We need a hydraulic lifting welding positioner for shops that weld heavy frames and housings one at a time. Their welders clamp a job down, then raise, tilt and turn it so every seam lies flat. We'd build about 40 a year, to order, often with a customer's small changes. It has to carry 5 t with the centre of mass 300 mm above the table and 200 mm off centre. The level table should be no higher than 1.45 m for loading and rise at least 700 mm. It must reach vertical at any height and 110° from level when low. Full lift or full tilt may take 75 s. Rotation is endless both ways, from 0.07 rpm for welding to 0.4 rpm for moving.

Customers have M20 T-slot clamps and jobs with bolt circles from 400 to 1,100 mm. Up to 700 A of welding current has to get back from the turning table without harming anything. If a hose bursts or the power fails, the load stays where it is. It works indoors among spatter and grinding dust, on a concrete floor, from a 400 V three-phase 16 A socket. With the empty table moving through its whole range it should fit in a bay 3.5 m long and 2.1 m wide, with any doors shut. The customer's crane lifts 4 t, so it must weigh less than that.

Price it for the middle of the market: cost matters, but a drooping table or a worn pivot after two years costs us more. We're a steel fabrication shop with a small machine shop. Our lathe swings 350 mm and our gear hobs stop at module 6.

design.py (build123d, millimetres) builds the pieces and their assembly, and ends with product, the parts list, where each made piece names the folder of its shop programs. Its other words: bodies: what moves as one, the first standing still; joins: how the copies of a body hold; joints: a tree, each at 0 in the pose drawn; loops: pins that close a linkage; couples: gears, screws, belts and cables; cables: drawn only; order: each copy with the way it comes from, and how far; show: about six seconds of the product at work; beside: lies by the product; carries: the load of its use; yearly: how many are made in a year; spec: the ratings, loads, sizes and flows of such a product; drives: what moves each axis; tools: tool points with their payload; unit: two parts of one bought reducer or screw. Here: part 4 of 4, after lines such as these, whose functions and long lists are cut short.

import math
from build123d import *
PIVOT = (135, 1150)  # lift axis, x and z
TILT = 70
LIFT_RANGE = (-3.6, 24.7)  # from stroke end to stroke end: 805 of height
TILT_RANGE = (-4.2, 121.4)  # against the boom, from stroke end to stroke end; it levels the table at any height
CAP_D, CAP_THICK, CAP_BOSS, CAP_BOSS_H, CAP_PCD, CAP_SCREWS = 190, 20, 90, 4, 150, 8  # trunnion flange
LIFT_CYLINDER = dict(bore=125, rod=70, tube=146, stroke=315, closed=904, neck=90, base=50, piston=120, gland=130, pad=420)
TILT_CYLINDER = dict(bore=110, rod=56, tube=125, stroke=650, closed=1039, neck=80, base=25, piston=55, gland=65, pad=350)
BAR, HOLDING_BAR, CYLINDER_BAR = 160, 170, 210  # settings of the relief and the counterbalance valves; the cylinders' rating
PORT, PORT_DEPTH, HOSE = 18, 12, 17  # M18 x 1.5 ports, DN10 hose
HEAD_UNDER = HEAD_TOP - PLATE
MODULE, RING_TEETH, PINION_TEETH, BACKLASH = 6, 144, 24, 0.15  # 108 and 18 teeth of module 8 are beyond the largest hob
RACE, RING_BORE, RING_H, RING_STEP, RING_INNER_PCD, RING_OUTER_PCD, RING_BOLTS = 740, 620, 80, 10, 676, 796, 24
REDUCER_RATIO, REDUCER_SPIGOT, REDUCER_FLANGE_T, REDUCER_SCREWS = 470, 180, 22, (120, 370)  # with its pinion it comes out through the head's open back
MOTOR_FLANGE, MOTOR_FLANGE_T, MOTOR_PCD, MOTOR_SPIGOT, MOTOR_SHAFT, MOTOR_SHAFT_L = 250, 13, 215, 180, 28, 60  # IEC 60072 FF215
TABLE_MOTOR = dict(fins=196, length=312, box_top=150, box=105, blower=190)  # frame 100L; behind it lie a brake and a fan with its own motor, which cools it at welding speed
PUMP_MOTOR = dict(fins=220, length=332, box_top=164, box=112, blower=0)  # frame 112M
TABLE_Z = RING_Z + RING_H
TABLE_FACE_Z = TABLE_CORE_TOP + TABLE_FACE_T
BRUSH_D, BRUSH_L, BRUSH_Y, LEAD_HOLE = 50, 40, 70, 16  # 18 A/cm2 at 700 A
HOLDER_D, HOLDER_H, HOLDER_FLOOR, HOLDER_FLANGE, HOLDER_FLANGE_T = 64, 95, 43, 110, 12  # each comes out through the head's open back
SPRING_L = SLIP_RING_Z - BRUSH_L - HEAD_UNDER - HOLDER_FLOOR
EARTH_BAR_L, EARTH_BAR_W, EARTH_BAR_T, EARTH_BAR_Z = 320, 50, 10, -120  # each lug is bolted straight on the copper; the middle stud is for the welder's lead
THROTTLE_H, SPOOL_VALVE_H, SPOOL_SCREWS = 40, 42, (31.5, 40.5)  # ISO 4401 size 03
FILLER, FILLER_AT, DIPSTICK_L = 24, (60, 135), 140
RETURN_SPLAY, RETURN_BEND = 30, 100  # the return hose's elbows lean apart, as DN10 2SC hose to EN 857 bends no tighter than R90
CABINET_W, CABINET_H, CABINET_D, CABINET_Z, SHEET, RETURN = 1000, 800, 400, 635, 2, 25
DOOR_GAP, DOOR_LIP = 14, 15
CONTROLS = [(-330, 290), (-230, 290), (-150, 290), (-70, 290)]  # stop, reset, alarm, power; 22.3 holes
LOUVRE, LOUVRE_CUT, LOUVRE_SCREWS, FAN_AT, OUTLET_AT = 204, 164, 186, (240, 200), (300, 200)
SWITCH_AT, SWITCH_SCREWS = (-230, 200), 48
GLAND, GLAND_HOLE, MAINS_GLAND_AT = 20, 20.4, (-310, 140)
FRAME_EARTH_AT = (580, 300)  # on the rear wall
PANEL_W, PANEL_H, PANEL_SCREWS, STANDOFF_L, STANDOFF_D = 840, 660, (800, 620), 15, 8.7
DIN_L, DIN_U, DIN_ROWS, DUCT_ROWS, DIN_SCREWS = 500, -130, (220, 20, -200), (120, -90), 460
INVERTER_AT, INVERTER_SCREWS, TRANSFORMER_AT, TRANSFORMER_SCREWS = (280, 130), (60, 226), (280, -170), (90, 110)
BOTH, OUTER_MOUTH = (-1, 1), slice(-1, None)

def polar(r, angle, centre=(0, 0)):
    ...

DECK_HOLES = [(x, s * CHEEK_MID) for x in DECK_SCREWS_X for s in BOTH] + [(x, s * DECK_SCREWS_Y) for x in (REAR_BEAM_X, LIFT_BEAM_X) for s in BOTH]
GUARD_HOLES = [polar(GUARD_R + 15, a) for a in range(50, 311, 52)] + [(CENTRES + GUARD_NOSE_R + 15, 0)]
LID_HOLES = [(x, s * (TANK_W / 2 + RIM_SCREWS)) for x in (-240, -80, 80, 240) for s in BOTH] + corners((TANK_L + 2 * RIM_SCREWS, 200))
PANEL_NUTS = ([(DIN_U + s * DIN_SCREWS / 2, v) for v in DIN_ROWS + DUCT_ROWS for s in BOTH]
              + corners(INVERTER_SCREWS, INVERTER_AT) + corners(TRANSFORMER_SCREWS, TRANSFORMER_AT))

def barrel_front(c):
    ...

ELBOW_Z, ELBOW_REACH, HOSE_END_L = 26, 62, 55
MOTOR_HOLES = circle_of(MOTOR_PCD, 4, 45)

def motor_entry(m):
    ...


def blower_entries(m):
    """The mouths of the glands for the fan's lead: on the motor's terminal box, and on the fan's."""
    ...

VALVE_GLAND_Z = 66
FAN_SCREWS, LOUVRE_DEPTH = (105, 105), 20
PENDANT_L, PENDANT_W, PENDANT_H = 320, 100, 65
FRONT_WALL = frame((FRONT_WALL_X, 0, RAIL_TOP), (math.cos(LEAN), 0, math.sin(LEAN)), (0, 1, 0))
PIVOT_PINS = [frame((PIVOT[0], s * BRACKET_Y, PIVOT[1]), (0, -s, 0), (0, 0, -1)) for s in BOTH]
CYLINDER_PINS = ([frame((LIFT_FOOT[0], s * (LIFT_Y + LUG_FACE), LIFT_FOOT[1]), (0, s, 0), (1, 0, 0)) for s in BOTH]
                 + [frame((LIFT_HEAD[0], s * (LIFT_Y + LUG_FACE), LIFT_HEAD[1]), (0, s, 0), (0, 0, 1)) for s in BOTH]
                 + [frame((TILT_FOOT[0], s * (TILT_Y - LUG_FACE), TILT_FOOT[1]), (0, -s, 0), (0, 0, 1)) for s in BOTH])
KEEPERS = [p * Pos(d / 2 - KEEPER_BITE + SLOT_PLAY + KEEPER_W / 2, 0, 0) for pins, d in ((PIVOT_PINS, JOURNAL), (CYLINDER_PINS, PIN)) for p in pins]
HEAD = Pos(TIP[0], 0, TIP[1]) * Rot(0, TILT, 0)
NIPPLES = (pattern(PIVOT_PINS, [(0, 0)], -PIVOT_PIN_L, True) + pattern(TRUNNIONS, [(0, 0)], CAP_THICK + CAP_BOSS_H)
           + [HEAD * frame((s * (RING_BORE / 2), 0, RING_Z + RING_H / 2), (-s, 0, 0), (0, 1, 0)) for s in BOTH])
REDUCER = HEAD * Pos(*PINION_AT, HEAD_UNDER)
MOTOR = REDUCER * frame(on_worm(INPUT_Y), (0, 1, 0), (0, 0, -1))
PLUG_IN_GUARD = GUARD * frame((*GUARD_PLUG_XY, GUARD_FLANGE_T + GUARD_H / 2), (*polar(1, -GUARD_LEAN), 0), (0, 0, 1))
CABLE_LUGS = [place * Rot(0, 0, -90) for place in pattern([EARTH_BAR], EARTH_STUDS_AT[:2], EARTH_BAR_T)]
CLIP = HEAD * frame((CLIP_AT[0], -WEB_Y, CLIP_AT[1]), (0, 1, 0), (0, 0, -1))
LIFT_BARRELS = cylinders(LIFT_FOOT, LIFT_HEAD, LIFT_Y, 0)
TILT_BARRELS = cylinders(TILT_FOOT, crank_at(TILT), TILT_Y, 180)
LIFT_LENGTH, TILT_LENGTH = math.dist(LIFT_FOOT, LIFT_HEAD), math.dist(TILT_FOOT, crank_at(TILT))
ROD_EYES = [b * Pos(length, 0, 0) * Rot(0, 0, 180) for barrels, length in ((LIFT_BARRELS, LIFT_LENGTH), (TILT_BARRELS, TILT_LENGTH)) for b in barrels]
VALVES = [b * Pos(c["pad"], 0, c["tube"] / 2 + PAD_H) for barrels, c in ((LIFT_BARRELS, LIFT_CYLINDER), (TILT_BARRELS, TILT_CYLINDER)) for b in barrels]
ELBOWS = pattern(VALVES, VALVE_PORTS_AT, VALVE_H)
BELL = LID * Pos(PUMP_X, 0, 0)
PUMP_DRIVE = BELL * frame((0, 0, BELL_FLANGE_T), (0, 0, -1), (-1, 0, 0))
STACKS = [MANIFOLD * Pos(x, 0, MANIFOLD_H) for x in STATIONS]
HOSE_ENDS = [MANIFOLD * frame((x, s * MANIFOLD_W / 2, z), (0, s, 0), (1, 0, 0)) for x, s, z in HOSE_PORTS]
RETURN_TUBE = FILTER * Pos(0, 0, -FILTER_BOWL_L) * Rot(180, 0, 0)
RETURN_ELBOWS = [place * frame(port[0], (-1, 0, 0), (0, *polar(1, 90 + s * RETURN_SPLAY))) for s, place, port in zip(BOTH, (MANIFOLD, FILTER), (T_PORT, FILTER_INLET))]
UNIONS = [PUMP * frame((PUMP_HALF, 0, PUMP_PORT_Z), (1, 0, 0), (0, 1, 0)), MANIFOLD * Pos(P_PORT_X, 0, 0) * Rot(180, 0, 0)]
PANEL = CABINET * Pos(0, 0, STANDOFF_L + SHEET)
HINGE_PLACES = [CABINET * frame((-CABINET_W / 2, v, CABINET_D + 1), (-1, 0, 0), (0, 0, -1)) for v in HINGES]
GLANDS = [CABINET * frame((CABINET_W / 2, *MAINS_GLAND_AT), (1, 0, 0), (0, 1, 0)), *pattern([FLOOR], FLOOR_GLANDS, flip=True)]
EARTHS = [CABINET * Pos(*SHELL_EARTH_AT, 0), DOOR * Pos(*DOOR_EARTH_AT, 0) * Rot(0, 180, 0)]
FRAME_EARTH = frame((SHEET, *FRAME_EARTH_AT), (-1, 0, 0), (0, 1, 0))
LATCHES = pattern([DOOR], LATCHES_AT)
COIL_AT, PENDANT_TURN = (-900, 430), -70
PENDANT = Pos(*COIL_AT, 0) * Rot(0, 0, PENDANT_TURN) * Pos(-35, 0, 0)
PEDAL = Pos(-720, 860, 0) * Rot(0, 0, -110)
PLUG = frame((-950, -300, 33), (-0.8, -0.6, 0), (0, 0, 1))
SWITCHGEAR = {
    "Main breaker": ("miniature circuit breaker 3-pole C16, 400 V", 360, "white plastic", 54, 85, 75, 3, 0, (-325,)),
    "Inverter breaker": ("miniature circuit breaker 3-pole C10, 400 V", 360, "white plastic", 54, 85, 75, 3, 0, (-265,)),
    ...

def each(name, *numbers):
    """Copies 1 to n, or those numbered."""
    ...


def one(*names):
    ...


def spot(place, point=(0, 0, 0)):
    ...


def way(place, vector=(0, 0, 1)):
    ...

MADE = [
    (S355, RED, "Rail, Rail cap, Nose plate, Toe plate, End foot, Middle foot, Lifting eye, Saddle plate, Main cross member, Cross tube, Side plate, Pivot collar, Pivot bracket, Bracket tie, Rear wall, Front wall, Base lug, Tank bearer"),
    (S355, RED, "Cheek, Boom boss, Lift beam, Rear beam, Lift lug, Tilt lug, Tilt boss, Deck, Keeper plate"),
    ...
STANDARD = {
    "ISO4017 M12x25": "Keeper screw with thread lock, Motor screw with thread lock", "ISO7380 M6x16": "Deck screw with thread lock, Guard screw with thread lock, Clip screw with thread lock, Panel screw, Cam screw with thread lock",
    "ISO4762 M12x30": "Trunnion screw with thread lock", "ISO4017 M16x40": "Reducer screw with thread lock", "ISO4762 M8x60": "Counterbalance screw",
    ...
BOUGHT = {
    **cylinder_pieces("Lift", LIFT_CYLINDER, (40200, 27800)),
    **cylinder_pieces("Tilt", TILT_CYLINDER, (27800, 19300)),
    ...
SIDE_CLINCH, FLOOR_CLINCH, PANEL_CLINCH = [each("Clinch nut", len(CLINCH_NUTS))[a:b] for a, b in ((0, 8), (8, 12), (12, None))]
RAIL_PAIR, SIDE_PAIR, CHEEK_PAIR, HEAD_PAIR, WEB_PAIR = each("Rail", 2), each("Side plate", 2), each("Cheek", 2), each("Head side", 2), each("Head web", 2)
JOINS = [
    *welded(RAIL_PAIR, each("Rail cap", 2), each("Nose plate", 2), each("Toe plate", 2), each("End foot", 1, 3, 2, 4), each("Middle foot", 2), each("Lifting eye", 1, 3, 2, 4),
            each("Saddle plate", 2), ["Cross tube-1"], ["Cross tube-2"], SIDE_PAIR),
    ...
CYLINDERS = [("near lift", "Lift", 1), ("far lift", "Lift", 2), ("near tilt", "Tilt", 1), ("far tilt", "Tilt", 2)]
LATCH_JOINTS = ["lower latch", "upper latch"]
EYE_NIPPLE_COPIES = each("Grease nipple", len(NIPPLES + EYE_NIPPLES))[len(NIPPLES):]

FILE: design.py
BODIES = {
    "base": [],
    "boom": [*CHEEK_PAIR, *each("Boom boss", 2), *one("Lift beam", "Rear beam", "Deck"), *each("Lift lug", 4), *each("Tilt lug", 2), *each("Tilt boss", 2), *each("Pivot bush", 1, 2), *each("Thrust washer", 3, 4),
             *each("Deck screw with thread lock", len(DECK_HOLES)), *each("Trunnion", 2), *each("Trunnion screw with thread lock", 2 * CAP_SCREWS), *each("Grease nipple", 3, 4),
             *each("Cylinder pin", 6)[2:], *each("Keeper plate", 8)[4:], *each("Keeper screw with thread lock", 16)[8:]],
    "head": [*one("Head face", "Head rear wall", "Head front wall", "Reducer housing", "Table motor", "Table motor cowl", "Table motor fan", "Slewing inner ring", "Guard flange", "Guard band", "Guard lid",
                  "Guard plug", "Earth bar", "Cable clip", "Clip screw with thread lock"),
             *[copy for name in ("Head side", "Head web", "Trunnion boss", "Crank boss", "Crank pin", "Crank screw with thread lock", "Brush holder", "Brush spring", "Earth brush", "Stand-off insulator", "Cable lug") for copy in each(name, 2)],
             *[copy for name in ("Earth stud", "Conical washer", "Earth washer", "Earth nut") for copy in each(name, 3)], *each("Insulator screw with thread lock", 4),
             *each("Holder sleeve", 4), *each("Holder washer", 4), *each("Holder screw with thread lock", 4),  # the brushes slide on their springs as they wear
             *each("Pivot bush", 3, 4), *each("Grease nipple", 5, 6), *each("Reducer screw with thread lock", 4), *each("Motor screw with thread lock", 4), *each("Ring screw", RING_BOLTS), *each("Guard screw with thread lock", len(GUARD_HOLES))],
    "table": [*one("Table seat ring", "Table back", "Table core", "Table face", "Slewing gear ring", "Slip ring", "Table dowel"), *each("Table screw", RING_BOLTS), *each("Slip ring screw with thread lock", 4)],
    "pinion": one("Reducer output", "Pinion", "End plate", "End plate screw with thread lock"),
    "rotor": one("Table motor shaft", "Reducer input"),
    "pump rotor": one("Pump motor shaft", "Pump coupling", "Pump shaft"),
    "door": [*one("Cabinet door", "Door seal", "Emergency stop", "Reset button", "Alarm lamp", "Power lamp"), *each("Contact block", 4), *each("Latch body", 2), *each("Latch nut", 2),
             *each("Hinge door leaf", 2), "Earthing stud-2", "Ring terminal-2", "Lock washer-2", "Earthing nut-2"],
    **{latch: [f"{name}-{n}" for name in ("Latch spindle", "Latch cam", "Cam screw with thread lock")] for n, latch in enumerate(LATCH_JOINTS, 1)},
}
for k, (side, kind, n) in enumerate(CYLINDERS):
    BODIES[f"{side} barrel"] = [f"{kind} cylinder barrel-{n}", f"Counterbalance valve-{k + 1}", *each("Counterbalance screw", 16)[4 * k:4 * k + 4], *each("Hose elbow", 2 * k + 1, 2 * k + 2), EYE_NIPPLE_COPIES[k]]
    BODIES[f"{side} rod"] = [f"{kind} cylinder rod-{n}", f"Rod eye-{k + 1}", EYE_NIPPLE_COPIES[4 + k]]

ACROSS_AXIS = [0, 1, 0]
JOINTS = [
    {"name": "lift", "type": "hinge", "on": "base", "moves": "boom", "at": [PIVOT[0], 0, PIVOT[1]], "axis": [0, -1, 0], "range": list(LIFT_RANGE)},
    {"name": "tilt", "type": "hinge", "on": "boom", "moves": "head", "at": spot(HEAD), "axis": ACROSS_AXIS, "range": [a - TILT for a in TILT_RANGE]},
    {"name": "rotation", "type": "hinge", "on": "head", "moves": "table", "at": spot(HEAD, (0, 0, TABLE_Z)), "axis": way(HEAD)},
    {"name": "pinion", "type": "hinge", "on": "head", "moves": "pinion", "at": spot(REDUCER), "axis": way(HEAD)},
    {"name": "rotor", "type": "hinge", "on": "head", "moves": "rotor", "at": spot(MOTOR), "axis": way(MOTOR)},
    {"name": "pump", "type": "hinge", "on": "base", "moves": "pump rotor", "at": spot(BELL), "axis": [0, 0, 1]},  # no axis: its motor runs while a valve is open
    {"name": "door", "type": "hinge", "on": "base", "moves": "door", "at": spot(HINGE_PLACES[0], (0, 0, 7)), "axis": [0, 0, -1], "range": [0, 210], "after": dict.fromkeys(LATCH_JOINTS, 90), "holds_by": "hand"},
    *[{"name": latch, "type": "hinge", "on": "door", "moves": latch, "at": spot(place), "axis": way(place), "range": [0, 90], "holds_by": [cam, "Cabinet shell-1"]}
      for latch, place, cam in zip(LATCH_JOINTS, LATCHES, each("Latch cam", 2))],
]
LOOPS = []
for (side, kind, n), barrel, eye in zip(CYLINDERS, LIFT_BARRELS + TILT_BARRELS, ROD_EYES):
    c, length, below, above = (LIFT_CYLINDER, LIFT_LENGTH, "base", "boom") if kind == "Lift" else (TILT_CYLINDER, TILT_LENGTH, "boom", "head")
    JOINTS += [{"name": f"{side} swing", "type": "hinge", "on": below, "moves": f"{side} barrel", "at": spot(barrel), "axis": ACROSS_AXIS, "range": [-25, 25]},
               {"name": f"{side} stroke", "type": "slide", "on": f"{side} barrel", "moves": f"{side} rod", "at": spot(barrel, (barrel_front(c), 0, 0)), "axis": way(barrel, (1, 0, 0)),
                "range": [round(c["closed"] + end - length, 1) for end in (0, c["stroke"])], "holds_by": [f"{kind} cylinder barrel-{n}", f"{kind} cylinder rod-{n}"]}]  # by the oil that its counterbalance valve shuts in
    LOOPS.append({"between": [f"{side} rod", above], "at": spot(eye), "axis": ACROSS_AXIS})

# The pump gives 13 L/min at 160 bar. Lift: 2 x 196 kN on a lever of 498 at least, throttled to a minute; the rated load asks 139 kN m.
# Tilt: pushing, 2 x 152 kN on 158 at least, 48 kN m for 30 asked. Pulling the table out of its backward lean, 2 x 113 kN on 173, 39 kN m or 35 after losses, for 23 asked.
# The rated load stands on 121 bar at most, so the counterbalance valves open at 1.4 times that, with 280 MPa in the main cross member.
# Rotation: 14.7 N m x 470 x 0.35 x 6 x 0.95 at any speed, for 9.8 kN m asked. The inverter limits the torque to 110%, which is 2,660 N m at the reducer.
# Lift and tilt each have two cylinders, of which the near one is named
# Without power the counterbalance valves hold lift and tilt, and the self-locking worm and the motor's spring-applied brake the table
DRIVES = [
    {"joint": "lift", "by": ["Lift cylinder barrel-1", "Lift cylinder rod-1"], "rated": 185000, "peak": 185000, "speed": 0.45, "brake": True},
    {"joint": "tilt", "by": ["Tilt cylinder barrel-1", "Tilt cylinder rod-1"], "rated": 35000, "peak": 38000, "speed": 2.2, "brake": True},
    {"joint": "rotation", "by": ["Table motor-1", "Table motor shaft-1"], "rated": 13500, "peak": 15000, "speed": 3, "brake": True},
]

# ---------------------------------------------------------------- order of assembly
UP, DOWN, FORE, AFT, NEAR, FAR = [0, 0, 1], [0, 0, -1], [1, 0, 0], [-1, 0, 0], [0, -1, 0], [0, 1, 0]


def put(names, direction=None, travel=0):
    return {"put": [names] if isinstance(names, str) else names, **({"from": direction, "travel": travel} if direction else {})}


def led(names, *moves):
    """By several straight moves, each a direction and a length, from its place outward."""
    return {**put(names), "path": [[round(c * length, 3) for c in direction] for direction, length in moves]}


def back(direction):
    return [-c for c in direction]


def from_outside(names, travel, inward=False):
    """The near half of the copies from the near side, the far half from the far side."""
    half = len(names) // 2
    return [put(names[:half], FAR if inward else NEAR, travel), put(names[half:], NEAR if inward else FAR, travel)]


def pinned(pin, place, keeper, travel):
    """A pin, its keeper plate and that plate's two screws."""
    face = way(KEEPERS[keeper - 1])
    return [put(pin, way(place) if keeper > 2 else back(face), travel), led(f"Keeper plate-{keeper}", (way(place, (1, 0, 0)), 12), (face, 30)),
            led(each("Keeper screw with thread lock", 2 * keeper - 1, 2 * keeper), (face, 45), *[(UP, 250)] * (keeper < 3))]


def cylinder_group(k):
    side, kind, n = CYLINDERS[k]
    barrel, pad = (LIFT_BARRELS + TILT_BARRELS)[k], way(VALVES[k])
    return {"group": f"{side} cylinder", "steps": [
        put([f"{kind} cylinder barrel-{n}", f"{kind} cylinder rod-{n}"]), put(f"Rod eye-{k + 1}", way(barrel, (1, 0, 0)), 60), put(f"Counterbalance valve-{k + 1}", pad, 30),
        put(BODIES[f"{side} barrel"][2:6], pad, 70), put(each("Hose elbow", 2 * k + 1, 2 * k + 2), pad, 20), put(EYE_NIPPLE_COPIES[k::4], pad, 20)]}


def motor_copies(name):
    return one(name, name + " cowl", name + " shaft")


FACING, BEHIND, ALONG = way(HEAD), way(HEAD, (0, 0, -1)), way(HEAD, (1, 0, 0))
BASE_ORDER = [
    put(each("End foot", 4) + each("Middle foot", 2)), put(RAIL_PAIR, UP, 100), put(each("Rail cap", 2), AFT, 30), put(each("Toe plate", 2), FORE, 30), put(each("Nose plate", 2), UP, 60),
    put(each("Saddle plate", 2), UP, 200), put(one("Main cross member") + each("Cross tube", 2), UP, 200), put(each("Base lug", 4), AFT, 100), put(each("Lifting eye", 4), UP, 200), put(each("Tank bearer", 2), UP, 50),
    put(SIDE_PAIR, UP, 100), put("Rear wall-1", AFT, 100), put(each("Pivot bracket", 2), UP, 1100), put(each("Bracket tie", 2), FORE, 900),
    put("Front wall-1", UP, 1100), *from_outside(each("Pivot collar", 2), 50), put("Edge guard-1", way(FRONT_WALL, (0, 1, 0)), 30),
]
POWER_UNIT = {"group": "power unit", "steps": [
    put("Tank floor-1"), put("Tank wall-1", UP, 50), put("Tank wall-2", UP, 250), put("Tank rim-1", UP, 30), put("Drain boss-1", DOWN, 20), put("Drain plug-1", DOWN, 20),
    {"group": "lid", "steps": [
        put("Tank lid-1"), put("Bell housing-1", UP, 120), put(each("Bell screw with thread lock", 4), UP, 30),
        {"group": "pump drive", "steps": [put(motor_copies("Pump motor")), put("Pump coupling-1", DOWN, 50)]},
        put("@pump drive", UP, 120), *[led(f"Motor screw with thread lock-{5 + k}", (UP, 26), (way(PUMP_DRIVE, (x / MOTOR_PCD, y / MOTOR_PCD, 0)), 120)) for k, (x, y) in enumerate(MOTOR_HOLES)],
        put("Manifold-1", UP, 30), put(each("Manifold screw with thread lock", 4), UP, 110), put("Pipe union-2", DOWN, 40),
        {"group": "filter", "steps": [put("Return filter-1"), put("Return tube-1", DOWN, 20), put("Hose elbow-10", AFT, 20)]},
        put("@filter", UP, 230), put(each("Filter screw with thread lock", 2), UP, 30), put("Hose elbow-9", AFT, 15),
        {"group": "pump", "steps": [put(one("Gear pump", "Pump shaft")), put("Pipe union-1", FORE, 20), put("Pressure pipe-1", FORE, 20), put("Suction strainer-1", FAR, 20)]},
        put("@pump", DOWN, 200), put(each("Pump screw with thread lock", 4), DOWN, 100),
        put(each("Throttle plate", 2), UP, 30), put(each("Directional valve", 2), UP, 30), put(each("Valve screw", 8), UP, 100), put("Pressure gauge-1", UP, 30), put("Filler breather-1", UP, DIPSTICK_L + 10),
        put(each("Hose end", 1, 2, 5, 6), NEAR, 20), put(each("Hose end", 3, 4, 7, 8), FAR, 20)]},
    put("Tank gasket-1", UP, 20), put("@lid", UP, 260), put(each("Lid screw with thread lock", len(LID_HOLES)), UP, 30)]}
BOOM = {"group": "boom", "steps": [
    put(one("Lift beam", "Rear beam")), *from_outside(CHEEK_PAIR, 50), *from_outside(each("Boom boss", 2), 130), *from_outside(each("Tilt boss", 2), 40, inward=True),
    put(each("Lift lug", 4), DOWN, 120), put(each("Tilt lug", 2), DOWN, 150),  # the lugs follow once the seams at the cheeks are made and inspected
    *from_outside(each("Pivot bush", 2), 130)]}
HEAD_GROUP = {"group": "head", "steps": [
    put("Head face-1"), put(WEB_PAIR, BEHIND, 50), put("Head rear wall-1", BEHIND, 50), put("Head front wall-1", ALONG, 50), *from_outside(HEAD_PAIR, 50),
    *from_outside(each("Trunnion boss", 2), 320), *from_outside(each("Crank boss", 2), 220), *from_outside(each("Pivot bush", 3, 4), 130),
    put(each("Stand-off insulator", 2), back(ALONG), 20), put(each("Insulator screw with thread lock", 2), ALONG, 30),
    {"group": "earth bar", "steps": [put("Earth bar-1"), put(each("Conical washer", 3), ALONG, 20), put(each("Earth stud", 3), ALONG, 60),
                                     put(each("Cable lug", 2), back(ALONG), 40), put(each("Earth washer", 3), back(ALONG), 40), put(each("Earth nut", 3), back(ALONG), 40)]},
    put("@earth bar", BEHIND, 250), put(each("Insulator screw with thread lock", 3, 4), back(ALONG), 30), put("Cable clip-1", FAR, 20), led("Clip screw with thread lock-1", (FAR, 45), (BEHIND, 200)),
    {"group": "table drive", "steps": [
        put(one("Reducer housing", "Reducer output", "Reducer input")), put(motor_copies("Table motor") + one("Table motor fan"), back(way(MOTOR)), 70),
        *[led(f"Motor screw with thread lock-{1 + k}", (back(way(MOTOR)), 26), (way(MOTOR, (x / MOTOR_PCD, y / MOTOR_PCD, 0)), 120)) for k, (x, y) in enumerate(MOTOR_HOLES)],
        put("Pinion-1", FACING, 90), put("End plate-1", FACING, 20), put("End plate screw with thread lock-1", FACING, 40)]},
    put("@table drive", BEHIND, 420), put(each("Reducer screw with thread lock", 4), BEHIND, 300),
    {"group": "slewing ring", "steps": [put(one("Slewing gear ring", "Slewing inner ring")), put("Table dowel-1", FACING, 30)]},  # the dowel is pressed in with the gear ring's back on the anvil
    put("@slewing ring", FACING, 90), put(each("Ring screw", RING_BOLTS), FACING, 90),
    *[led(f"Grease nipple-{k + 1}", (way(NIPPLES[k]), 20), (FACING, 60)) for k in (4, 5)],
    {"group": "guard", "steps": [put("Guard flange-1"), put("Guard band-1", FACING, 20), put("Guard lid-1", FACING, 20), put("Guard plug-1", way(PLUG_IN_GUARD), 20)]}, put("@guard", FACING, 90), put(each("Guard screw with thread lock", len(GUARD_HOLES)), FACING, 90)]}
SERVICE_WAY = (BEHIND, 520), (DOWN, 450), (NEAR, 1100)  # out of the head's back and from under the boom
BRUSH_ORDER = [step for k in (1, 2) for step in (
    {"group": f"brush {k}", "steps": [put(f"Brush holder-{k}"), put(f"Brush spring-{k}", FACING, 70), put(f"Earth brush-{k}", FACING, 70), put(each("Holder sleeve", 2 * k - 1, 2 * k), BEHIND, 20)]},
    led(f"@brush {k}", *SERVICE_WAY), *[led(each(name, 2 * k - 1, 2 * k), *SERVICE_WAY) for name in ("Holder washer", "Holder screw with thread lock")])]
TABLE_GROUP = {"group": "table", "steps": [put("Table core-1"), put("Table face-1", FACING, 30), put("Table back-1", BEHIND, 30), put("Table seat ring-1", BEHIND, 30),
                                           put("Slip ring-1", BEHIND, 20), put(each("Slip ring screw with thread lock", 4), BEHIND, 30)]}
CABINET_GROUP = {"group": "cabinet", "steps": [
    put("Cabinet shell-1"), put(SIDE_CLINCH, NEAR, 30), put(each("Panel standoff", 4), FORE, 20), put("Cabinet roof-1", UP, 40),
    {"group": "cabinet floor", "steps": [put("Cabinet floor-1"), put(FLOOR_CLINCH, UP, 30)]}, put("@cabinet floor", DOWN, 40),
    put("Earthing stud-1", FORE, 20), put("Ring terminal-1", AFT, 20), put("Lock washer-1", AFT, 20), put("Earthing nut-1", AFT, 20),
    put("Filter louvre-1", FAR, 30), put(each("Louvre screw", 4), FAR, 20), put("Filter louvre-2", DOWN, 30), put(each("Louvre screw", 8)[4:], DOWN, 20),
    put("Cabinet fan-1", NEAR, 30), put(each("Fan screw", 4), NEAR, 40), put("Cable gland-1", NEAR, 20), led("Gland nut-1", (FAR, 60), (AFT, 300)),
    put(each("Cable gland", len(GLANDS))[1:], DOWN, 20), put(each("Gland nut", len(GLANDS))[1:], UP, 20),
    put("Main switch handle-1", FAR, 20), led("Main switch body-1", (NEAR, 40), (AFT, 260)), put(each("Switch screw", 4), FAR, 20)]}
PANEL_GROUP = {"group": "panel", "steps": [
    put("Mounting panel-1"), put(PANEL_CLINCH, FORE, 10), put(each("DIN rail", 3) + each("Wire duct", 2) + one("Inverter", "Control transformer"), AFT, 30), put(each("Gear screw", len(PANEL_NUTS)), AFT, 200),
    put([copy for name, row in SWITCHGEAR.items() for copy in each(name, len(row[8]))], AFT, 30)]}
DOOR_GROUP = {"group": "door", "steps": [
    put("Cabinet door-1"), put(each("Hinge frame leaf", 2) + each("Hinge door leaf", 2), FAR, 20), put("Door seal-1", FORE, 30),
    put("Earthing stud-2", AFT, 20), put("Ring terminal-2", FORE, 20), put("Lock washer-2", FORE, 20), put("Earthing nut-2", FORE, 20),
    put(one("Emergency stop", "Reset button", "Alarm lamp", "Power lamp"), AFT, 20), put(each("Contact block", 4), FORE, 20),
    *[put([f"Latch body-{n}", f"Latch spindle-{n}"], AFT, 30) for n in (1, 2)], put(each("Latch nut", 2), FORE, 30), put(each("Latch cam", 2), FORE, 20), put(each("Cam screw with thread lock", 2), FORE, 20)]}
ORDER = [
    *BASE_ORDER,
    POWER_UNIT, put("@power unit", UP, 1200), put(each("Tank screw with thread lock", 4), UP, 30),
    *[step for k in (0, 1) for step in (cylinder_group(k), put(f"@{CYLINDERS[k][0]} cylinder", way(LIFT_BARRELS[k], (1, 0, 0)), 150), *pinned(f"Cylinder pin-{k + 1}", CYLINDER_PINS[k], k + 3, 130))],
    BOOM, put("@boom", UP, 420), put(each("Thrust washer", 2), UP, 200),
    *[step for k in (0, 1) for step in pinned(f"Pivot pin-{k + 1}", PIVOT_PINS[k], k + 1, 220)], *from_outside(each("Grease nipple", 2), 20),
    *[step for k in (2, 3) for step in pinned(f"Cylinder pin-{k + 1}", CYLINDER_PINS[k], k + 3, 130)],
    *[step for k in (2, 3) for step in (cylinder_group(k), put(f"@{CYLINDERS[k][0]} cylinder", FORE, 150), *pinned(f"Cylinder pin-{k + 3}", CYLINDER_PINS[k + 2], k + 5, 130))],
    put("Deck-1", UP, 60), put(each("Deck screw with thread lock", len(DECK_HOLES)), UP, 20),
    HEAD_GROUP, put("@head", FORE, 600), put(each("Thrust washer", 3, 4), FORE, 200),
    *from_outside(each("Trunnion", 2), 160), *from_outside(each("Trunnion screw with thread lock", 2 * CAP_SCREWS), 40), *from_outside(each("Grease nipple", 3, 4), 20),
    *from_outside(each("Crank pin", 2), 190), *from_outside(each("Crank screw with thread lock", 2), 130, inward=True),
    TABLE_GROUP, put("@table", FACING, 60), put(each("Table screw", RING_BOLTS), FACING, 80), *BRUSH_ORDER,
    CABINET_GROUP, put("@cabinet", AFT, 50), put(each("Cabinet washer", 4), AFT, 30), put(each("Cabinet screw", 4), AFT, 30),
    put("Ring terminal-3", AFT, 20), put("Lock washer-3", AFT, 20), put("Earthing screw-1", AFT, 20),
    PANEL_GROUP, put("@panel", AFT, 420), put(each("Panel screw", 4), AFT, 30),
    DOOR_GROUP, led("@door", (FAR, 24), (AFT, 80)), put(each("Hinge screw", 4), FAR, 20),
    put(one("Pendant case", "Pendant keypad", "Pendant stop button"), UP, 50), put(one("Foot switch base") + each("Foot switch pedal", 2), UP, 50), put("Mains plug-1", UP, 50),
]

# ---------------------------------------------------------------- hoses and cables
def laid(body, points, radius, place=Location()):
    """Along straight runs, with a bend of that radius at each corner."""
    p = [Vector(spot(place, point)) for point in points]
    marks = [(p[0], p[1] - p[0])]
    for k in range(1, len(p) - 1):
        into, out = p[k] - p[k - 1], p[k + 1] - p[k]
        room = min(into.length * (0.98 if k == 1 else 0.49), out.length * (0.98 if k == len(p) - 2 else 0.49))
        lead = min(radius * math.tan(math.radians(into.get_angle(out) / 2)), room)
        marks += [(p[k] - into.normalized() * lead, into), (p[k] + out.normalized() * lead, out)] * (lead > 0.1)
    marks.append((p[-1], p[-1] - p[-2]))
    return [[body, [round(c, 1) for c in at], [round(c, 3) for c in heading.normalized()]] for at, heading in marks]


def cable(d, *runs, finish="black rubber"):
    return {"d": d, "finish": finish, "through": [mark for run in runs for mark in run]}


def hose(k):
    """From a port of the manifold over the front wall, and in a free loop to its elbow on a cylinder; 0 to 3 lift, 4 to 7 tilt."""
    s, lane = (-1, -1, 1, 1)[k % 4], 24 * (k % 2)
    x, y, z = spot(HOSE_ENDS[(k + 4) % 8], (0, 0, HOSE_END_L))
    if k < 4:
        over, straight = [(x, s * (250 - lane), z), (670, s * (260 - lane), 625 + lane), (745, s * (190 - lane), 640 + lane)], 10
    else:
        over, straight = [(x, s * (390 + lane), z), (660, s * (410 + lane), 630), (830, s * (400 + lane), 605), (1070, s * (410 + lane), 595)], 220
    return cable(HOSE, laid("base", [(x, y, z), *over], 90), laid(f"{CYLINDERS[k // 2][0]} barrel", [(ELBOW_REACH + straight, 0, ELBOW_Z), (ELBOW_REACH, 0, ELBOW_Z)], 0, ELBOWS[k]))


def return_hose():
    """A round loop from the manifold's T port to the filter."""
    ends, knees = [[spot(elbow, (ELBOW_REACH + out, 0, ELBOW_Z)) for elbow in RETURN_ELBOWS] for out in (0, RETURN_BEND)]
    x, y, z = [(a + b) / 2 for a, b in zip(*knees)]
    return cable(HOSE, laid("base", [ends[0], knees[0], (x, y, z + 1.2 * RETURN_BEND), knees[1], ends[1]], RETURN_BEND))


def in_cabinet(u, v, z):
    return spot(PANEL, (u, v, z))


def pole(name, n, side, k=0):
    """From terminal k in the upper (1) or lower (-1) row of a device, out and down into the nearest duct."""
    width, height, depth, poles, row, places = SWITCHGEAR[name][3:]
    u, v = places[n - 1] + (k + 0.5 - poles / 2) * width / poles, DIN_ROWS[row] + side * 0.38 * height
    duct = min(DUCT_ROWS, key=lambda d: abs(d - v))
    return [(u, v, 0.7 * depth - 5), (u, v, depth + 35), (u, duct, depth + 35), (u, duct, 35)]


MARKS = {  # the terminals of the upper and of the lower row
    "Safety relay": ("A1 S11 S12 S33 13 23 33", "A2 S21 S22 S34 14 24 34"), "Contactor": ("L1 L2 L3 21 A1", "T1 T2 T3 22 A2"),
    "Valve relay": ("11 21 A1", "14 24 A2"), "Brake relay": ("11 21 A1", "14 24 A2"), "Phase relay": ("L1 L2 L3", "11 12 14"), "DC supply": ("L N PE OK", "+1 +2 -1 -2"),
}


def marked(name, mark, n=1):
    upper, lower = (row.split() for row in MARKS[name])
    return pole(name, n, 1, upper.index(mark)) if mark in upper else pole(name, n, -1, lower.index(mark))


def lead(*points):
    """From a unit off the rails to the open end of a duct."""
    return [*points, (DIN_U + math.copysign(DIN_L / 2 + 25, points[-1][0]), min(DUCT_ROWS, key=lambda d: abs(d - points[-1][1])), 35)]


def wire(d, start, end, finish):
    crossing = [] if start[-1][1] == end[-1][1] else [(DIN_U + DIN_L / 2 + 25, v, 35) for v in (start[-1][1], end[-1][1])]
    points = [*start, *crossing, *end[::-1]]
    points = [p for k, p in enumerate(points) if k == 0 or math.dist(p, points[k - 1]) > 1]
    while any(points[k - 1] == points[k + 1] for k in range(1, len(points) - 1)):
        k = next(k for k in range(1, len(points) - 1) if points[k - 1] == points[k + 1])
        points[k:k + 2] = []
    return cable(d, laid("base", points, 4 * d, PANEL), finish=finish)


WAYS = dict(earth=0, supply=4, stop=8, reset=12, alarm=14, power=16, foot=18, pendant=22, tilt=40, lift=44, pump=48, motor=52, fan=56, thermistor=58)  # the first terminal of each group


def terminal(group, k=0, side=1):
    return pole("Terminal block", 1, side, WAYS[group] + k)


def from_gland(k, group, *points):
    """From a lower terminal through a gland in the cabinet's floor, and on along the points."""
    (u, v, z), (x, y, _) = terminal(group, side=-1)[0], spot(GLANDS[k])
    return [in_cabinet(u, v, z), in_cabinet(u, v, 95), (x, y, 340), (x, y, 60), *points]


def coil(centre, r, turns, d):
    return [(*polar(r, PENDANT_TURN + 45 * (k + 1), centre), d / 2 + d * k / 8) for k in range(8 * turns)]


def door_wire(d, start, lane, end, finish):
    """Along the door to its hinge side, and from there in a hanging loop to the panel."""
    u, z = -430 + 5 * lane, DOOR_Z - 70
    on_door = laid("door", [*start, (u, start[-1][1], z), (u, start[-1][1] - 60, z), (u, -230, z)], 4 * d, PANEL)
    return cable(d, on_door, wire(d, lead((u, -230, 110), (u, -130, 110)), end, finish)["through"], finish=finish)


def button_wires():
    """Two for each circuit on the door; the stop has two channels."""
    ends = [(u + 7 * side, v + 13 * row) for n, (u, v) in enumerate(CONTROLS) for row in (BOTH if n == 0 else (-1,)) for side in BOTH]
    return [door_wire(3, [(u, v, DOOR_Z - 43), (u, v, DOOR_Z - 70)], k, terminal("stop", k, -1), CONTROL) for k, (u, v) in enumerate(ends)]


def from_stud(stud):
    return [spot(PANEL.inverse() * stud, (0, y, SHEET + z)) for y, z in ((15, 3.25), (50, 3.25), (120, 66))]


INVERTER_LEAD = lambda k: lead((INVERTER_AT[0] - 25 + 25 * k, INVERTER_AT[1] - 105, 110), (INVERTER_AT[0] - 25 + 25 * k, -45, 110), (190, -60, 110))
TRANSFORMER_LEAD = lambda k: lead((TRANSFORMER_AT[0] - 20 + 40 * k, TRANSFORMER_AT[1], 121), (TRANSFORMER_AT[0] - 20 + 40 * k, TRANSFORMER_AT[1], 160), (190, -130, 160))
SWITCH_Z, DOOR_Z = SWITCH_AT[1] - STANDOFF_L - SHEET, CABINET_D + DOOR_GAP - STANDOFF_L
POWER, CONTROL, EARTH = "black plastic", "blue plastic", "#7fae2a plastic"
SWITCH_U, FAN_U = 30 - CABINET_W / 2, LOUVRE_DEPTH + 12 - CABINET_W / 2
MOTOR_ENTRY, PUMP_ENTRY, FAN_LEAD = motor_entry(TABLE_MOTOR), motor_entry(PUMP_MOTOR), blower_entries(TABLE_MOTOR)
PLUS, ZERO = terminal("supply", 1), terminal("supply", 3)
MAINS_V, MAINS_Z = MAINS_GLAND_AT[0], MAINS_GLAND_AT[1] - STANDOFF_L - SHEET
HANK_TURN = [in_cabinet(690, MAINS_V, MAINS_Z), (-290, -560, 8), (-298, -430, 8), (-160, -570, 350)]  # the spare mains cord hangs beside the cabinet
HANK = [(x - 16 * k, y, z) for k in range(4) for x, y, z in HANK_TURN][:-2]

# Supply rails
#   400 V three-phase, 16 A: plug, 5 x 2.5 mm2 cord, main switch, main breaker, then contactors 1 and 2 in series, which the safety relay holds.
#     Table motor, 5 A: inverter breaker, inverter (5.6 A, 8.4 A peak), terminals, screened cable of 4 x 1.5 mm2 and two pairs of 0.75 in a free loop to the head.
#       One pair takes the winding's thermistors to the inverter, the other feeds the motor's fan and brake through the brake relay.
#     Pump motor, 8.2 A: motor protection switch, contactor 3, terminals, 4 x 2.5 mm2 cable. Each valve relay's second contact starts it.
#     Protective earth: cord, earth terminals, a lead each to shell, door, frame, inverter and DC supply, and a core in each motor cable.
#   230 V, 1.1 A, its N earthed at the transformer: the transformer breaker and the control transformer feed the DC supply (0.65 A) and, through the fan breaker, the table motor's fan (0.25 A) and brake (0.12 A).
#   24 V DC, limited to 5 A, its 0 V earthed: safety relay (through the phase relay's contact), contactor coils, brake relay, four valve relays (each solenoid 1.25 A, on 4 x 1 mm2),
#     cabinet fan, lamps, pendant (18 x 0.5 mm2, 8 m) and foot switch.
#     Both emergency stops lie in series in both channels, S11-S12 and S21-S22. Output 14 holds contactor 1, 24 contactor 2, and 34 feeds the inverter's
#     safe torque off and the valve relays' contacts. The reset button closes S33-S34 only through the mirror contacts of contactors 1 and 2.
#     The pendant works the valve relays and, like the foot switch, the inverter, whose fault contact lights the alarm lamp and whose brake output works the brake relay.
#   Welding return, 700 A: table, slip ring, two brushes, 2 x 70 mm2, insulated copper bar of 500 mm2. No current passes a screw, and no contact pressure an insulator.
# The operator jogs each axis by eye, so there are no encoders; the pendant shows the speed from the inverter's frequency.
CABLES = [
    *[hose(k) for k in range(8)], return_hose(),
    # table motor: it lies loose from the front wall to the clip on the head, 2.5 m, of which the raised head takes 1.9
    cable(13, laid("base", from_gland(1, "motor", (-40, -330, 8), (560, -420, 8), (620, -340, 620), (840, -200, 620), (1170, -190, 90), (1140, -400, 20),
                                      (950, -700, 150), (1060, -730, 182), (1660, -730, 182), (1800, -700, 215)), 110),
          laid("head", [spot(CLIP, (22, y, 9.5)) for y in (-200, 120)] + [spot(MOTOR * Pos(100, 0, 0), MOTOR_ENTRY), spot(MOTOR, MOTOR_ENTRY)], 60)),
    cable(7, laid("head", [FAN_LEAD[0], *[(FAN_LEAD[0][0] + 50, y, z) for _, y, z in FAN_LEAD], FAN_LEAD[1]], 35, MOTOR)),
    # pump motor, valves, pendant, foot switch, mains cord, welding return
    cable(13, laid("base", from_gland(6, "pump", (-60, 200, 8), (170, 360, 8), (170, 360, 420), (70, 133, spot(PUMP_DRIVE, PUMP_ENTRY)[2]), spot(PUMP_DRIVE, PUMP_ENTRY)), 60)),
    *[cable(8, laid("base", from_gland(2 + k, ("tilt", "lift")[k], (-60, -250 + 20 * k, 5), (200 + 20 * k, -340, 5), (200 + 20 * k, -340, 560), (400, -190 - 10 * k, 640), *[spot(stack, (0, y, THROTTLE_H + VALVE_GLAND_Z)) for y in (-190 - 10 * k, -48)]), 45))
      for k, stack in enumerate(STACKS)],
    cable(12, laid("base", from_gland(4, "pendant", (-250, -95, 6)), 45), laid("base", [(-360, -45, 6), (-620, 80, 6), *coil(COIL_AT, 245, 5, 12), spot(PENDANT, (PENDANT_L / 2 + 45, 0, 30))], 240)),
    cable(8, laid("base", from_gland(5, "foot", (-280, 60, 4), (-420, 700, 4), spot(PEDAL, (0, 200, 16)), spot(PEDAL, (0, 93, 16))), 80)),
    cable(13, laid("base", [in_cabinet(SWITCH_U, SWITCH_AT[0] - 29, SWITCH_Z), in_cabinet(SWITCH_U, -345, SWITCH_Z), in_cabinet(-250, -345, 210), in_cabinet(250, MAINS_V, 210), in_cabinet(400, MAINS_V, MAINS_Z),
                            *HANK, (-360, -280, 8), (-560, -60, 8), spot(PLUG, (0, 0, -150)), spot(PLUG)], 55)),
    *[cable(15, laid("head", [(0, s * BRUSH_Y, HEAD_UNDER + HOLDER_FLOOR + SPRING_L - 8), (0, s * BRUSH_Y, 0), spot(HEAD.inverse() * lug, (-EARTH_BAR_Z, 0, 8.5)), spot(HEAD.inverse() * lug, (34, 0, 8.5))], 50, HEAD))
      for s, lug in zip(BOTH, CABLE_LUGS)],
    # in the cabinet: three-phase looms, supplies, earth, control wires
    *[wire(7, start, end, POWER) for start, end in [
        (lead((SWITCH_U, SWITCH_AT[0] + 29, SWITCH_Z), (SWITCH_U, -130, SWITCH_Z), (SWITCH_U, -90, 35)), pole("Main breaker", 1, 1)),
        (pole("Main breaker", 1, -1), marked("Contactor", "L2")), (marked("Contactor", "T2"), marked("Contactor", "L2", 2)),
        (marked("Contactor", "T1", 2), pole("Motor protection switch", 1, 1)), (marked("Contactor", "T3", 2), pole("Inverter breaker", 1, 1)),
        (pole("Inverter breaker", 1, -1), INVERTER_LEAD(0)), (INVERTER_LEAD(2), terminal("motor")),
        (pole("Motor protection switch", 1, -1, 2), marked("Contactor", "L2", 3)), (marked("Contactor", "T2", 3), terminal("pump"))]],
    *[wire(4, start, end, POWER) for start, end in [
        (pole("Main breaker", 1, -1, 1), pole("Transformer breaker", 1, 1)), (pole("Main breaker", 1, -1, 2), marked("Phase relay", "L1")),
        (pole("Transformer breaker", 1, -1), TRANSFORMER_LEAD(0)), (TRANSFORMER_LEAD(1), marked("DC supply", "L")), (TRANSFORMER_LEAD(1), marked("DC supply", "N")),
        (marked("DC supply", "L"), pole("Fan breaker", 1, 1)), (pole("Fan breaker", 1, -1), marked("Brake relay", "11")), (marked("Brake relay", "14"), terminal("fan")), (marked("DC supply", "N"), terminal("fan", 1))]],
    wire(4, lead((SWITCH_U, SWITCH_AT[0] + 29, SWITCH_Z - 18), (SWITCH_U, -140, SWITCH_Z - 18), (SWITCH_U, -100, 35)), terminal("earth", 2), EARTH),
    wire(4, lead(*from_stud(EARTHS[0])), terminal("earth"), EARTH),
    door_wire(4, from_stud(EARTHS[1]), 11, terminal("earth", 1), EARTH),
    *[wire(4, start, terminal("earth", k, -1), EARTH) for k, start in enumerate((marked("DC supply", "PE"), INVERTER_LEAD(0), TRANSFORMER_LEAD(1)), 1)],
    cable(6, laid("base", from_gland(7, "earth", (-60, FRAME_EARTH_AT[0], 60), *[spot(FRAME_EARTH, (0, y, SHEET + z)) for y, z in ((110, 12), (50, 3.25), (15, 3.25))]), 30), finish=EARTH),
    *button_wires(),
    *[wire(3, start, end, CONTROL) for start, end in [
        # 24 V and 0 V
        (marked("DC supply", "+1"), terminal("supply")), (marked("DC supply", "-1"), terminal("supply", 2)), (marked("DC supply", "-2"), terminal("earth", 3)),
        (marked("DC supply", "+2"), marked("Phase relay", "11")), (marked("Phase relay", "14"), marked("Safety relay", "A1")), (marked("Safety relay", "A2"), ZERO),
        (PLUS, terminal("pendant", 4)), (PLUS, terminal("power")), (terminal("power", 1), ZERO), (terminal("alarm", 1), ZERO),
        # the two stop channels, each through the door's and the pendant's button
        (marked("Safety relay", "S11"), terminal("stop")), (terminal("stop", 1), terminal("pendant")), (terminal("pendant", 1), marked("Safety relay", "S12")),
        (marked("Safety relay", "S21"), terminal("stop", 2)), (terminal("stop", 3), terminal("pendant", 2)), (terminal("pendant", 3), marked("Safety relay", "S22")),
        # reset
        (marked("Safety relay", "S33"), terminal("reset")), (terminal("reset", 1), marked("Contactor", "21")),
        (marked("Contactor", "22"), marked("Contactor", "21", 2)), (marked("Contactor", "22", 2), marked("Safety relay", "S34")),
        # safety outputs
        *[(PLUS, marked("Safety relay", mark)) for mark in ("13", "23", "33")], *[(marked("Contactor", "A2", n), ZERO) for n in (1, 2, 3)],
        (marked("Safety relay", "14"), marked("Contactor", "A1")), (marked("Safety relay", "24"), marked("Contactor", "A1", 2)),
        *[(marked("Safety relay", "34"), end) for end in (INVERTER_LEAD(1), marked("Valve relay", "11"), marked("Valve relay", "21"))],
        # valves and pump
        *[(terminal("pendant", 4 + n), marked("Valve relay", "A1", n)) for n in (1, 2, 3, 4)],
        *[(marked("Valve relay", "14", n + 1), terminal(("lift", "tilt")[n // 2], n % 2)) for n in range(4)], *[(terminal(valve, 2), ZERO) for valve in ("lift", "tilt")],
        (marked("Valve relay", "A2"), ZERO), (marked("Valve relay", "24"), marked("Contactor", "A1", 3)),
        # brake relay
        (INVERTER_LEAD(1), marked("Brake relay", "A1")), (marked("Brake relay", "A2"), ZERO),
        # inverter and cabinet fan
        *[(terminal(*start), INVERTER_LEAD(1)) for start in (("foot",), ("pendant", 10), ("alarm",), ("thermistor",))],
        *[(lead((FAN_U, FAN_AT[0] - 60, SWITCH_Z + 4 * side), (FAN_U, 120 + 2 * side, SWITCH_Z + 4 * side), (FAN_U, 120 + 2 * side, 35)), terminal("supply", 1 + side, -1)) for side in BOTH]]],
]

PAYLOAD = 5000
product = {
    "name": "Three-axis hydraulic lifting welding positioner, 5 t",
    "yearly": 40,
    "pieces": {
        **{name: {"folder": name.lower().replace(" ", "_"), "material": material, "finish": finish} for material, finish, names in MADE for name in names.split(", ")},
        **{name: {"bought": size} for size, names in STANDARD.items() for name in names.split(", ")},
        **BOUGHT,
    },
    "bodies": BODIES,
    "joins": JOINS,
    "joints": JOINTS,
    "loops": LOOPS,
    "couples": [{"follows": "pinion", "drive": "rotation", "ratio": -RING_TEETH / PINION_TEETH, "between": ["Pinion-1", "Slewing gear ring-1"]},
                {"follows": "rotor", "drive": "pinion", "ratio": REDUCER_RATIO, "between": ["Reducer input-1", "Reducer output-1"], "unit": True}],
    "drives": DRIVES,
    "tools": [{"on": "Table face-1", "at": spot(HEAD, (0, 0, TABLE_FACE_Z)), "payload_kg": PAYLOAD}],
    "cables": CABLES,
    "order": ORDER,
    "show": [{"move": {"tilt": -TILT, "pump": 720}, "seconds": 1.3}, {"move": {"lift": 22, "tilt": 22 - TILT, "pump": 1440}, "seconds": 1.3},
             {"move": {"tilt": 112 - TILT, "pump": 2160}, "seconds": 1.3}, {"move": {"rotation": 180}, "seconds": 2, "steady": True},
             {"move": {"lift": 0, "tilt": 0, "pump": 2880}, "seconds": 1.3}],
    "carries": [{"on": ["Table face-1"], "newtons": round(PAYLOAD * 9.81)}],
    "beside": one("Pendant case", "Foot switch base", "Mains plug"),
    "spec": {
        "grams": 3350000,
        "volts": 400, "watts": 6500,
        "loads": [{"in": "Pressure pipe-1", "bar": BAR}, {"in": "Tank lid-1", "bar": 0.02}, {"in": "Cabinet door-1", "bar": 0.001}],  # the tank breathes; the fan's pressure
        "flows": [{"of": "hydraulic oil", "bar": BAR, "in": spot(UNIONS[0], (0, 0, -5)), "out": spot(UNIONS[1], (0, 0, -5)), "bore": 8},
                  {"of": "hydraulic oil", "bar": 3, "in": spot(RETURN_ELBOWS[1], (ELBOW_REACH - 5, 0, ELBOW_Z)), "out": spot(RETURN_TUBE, (0, 0, 115)), "bore": 7}],
    },
}
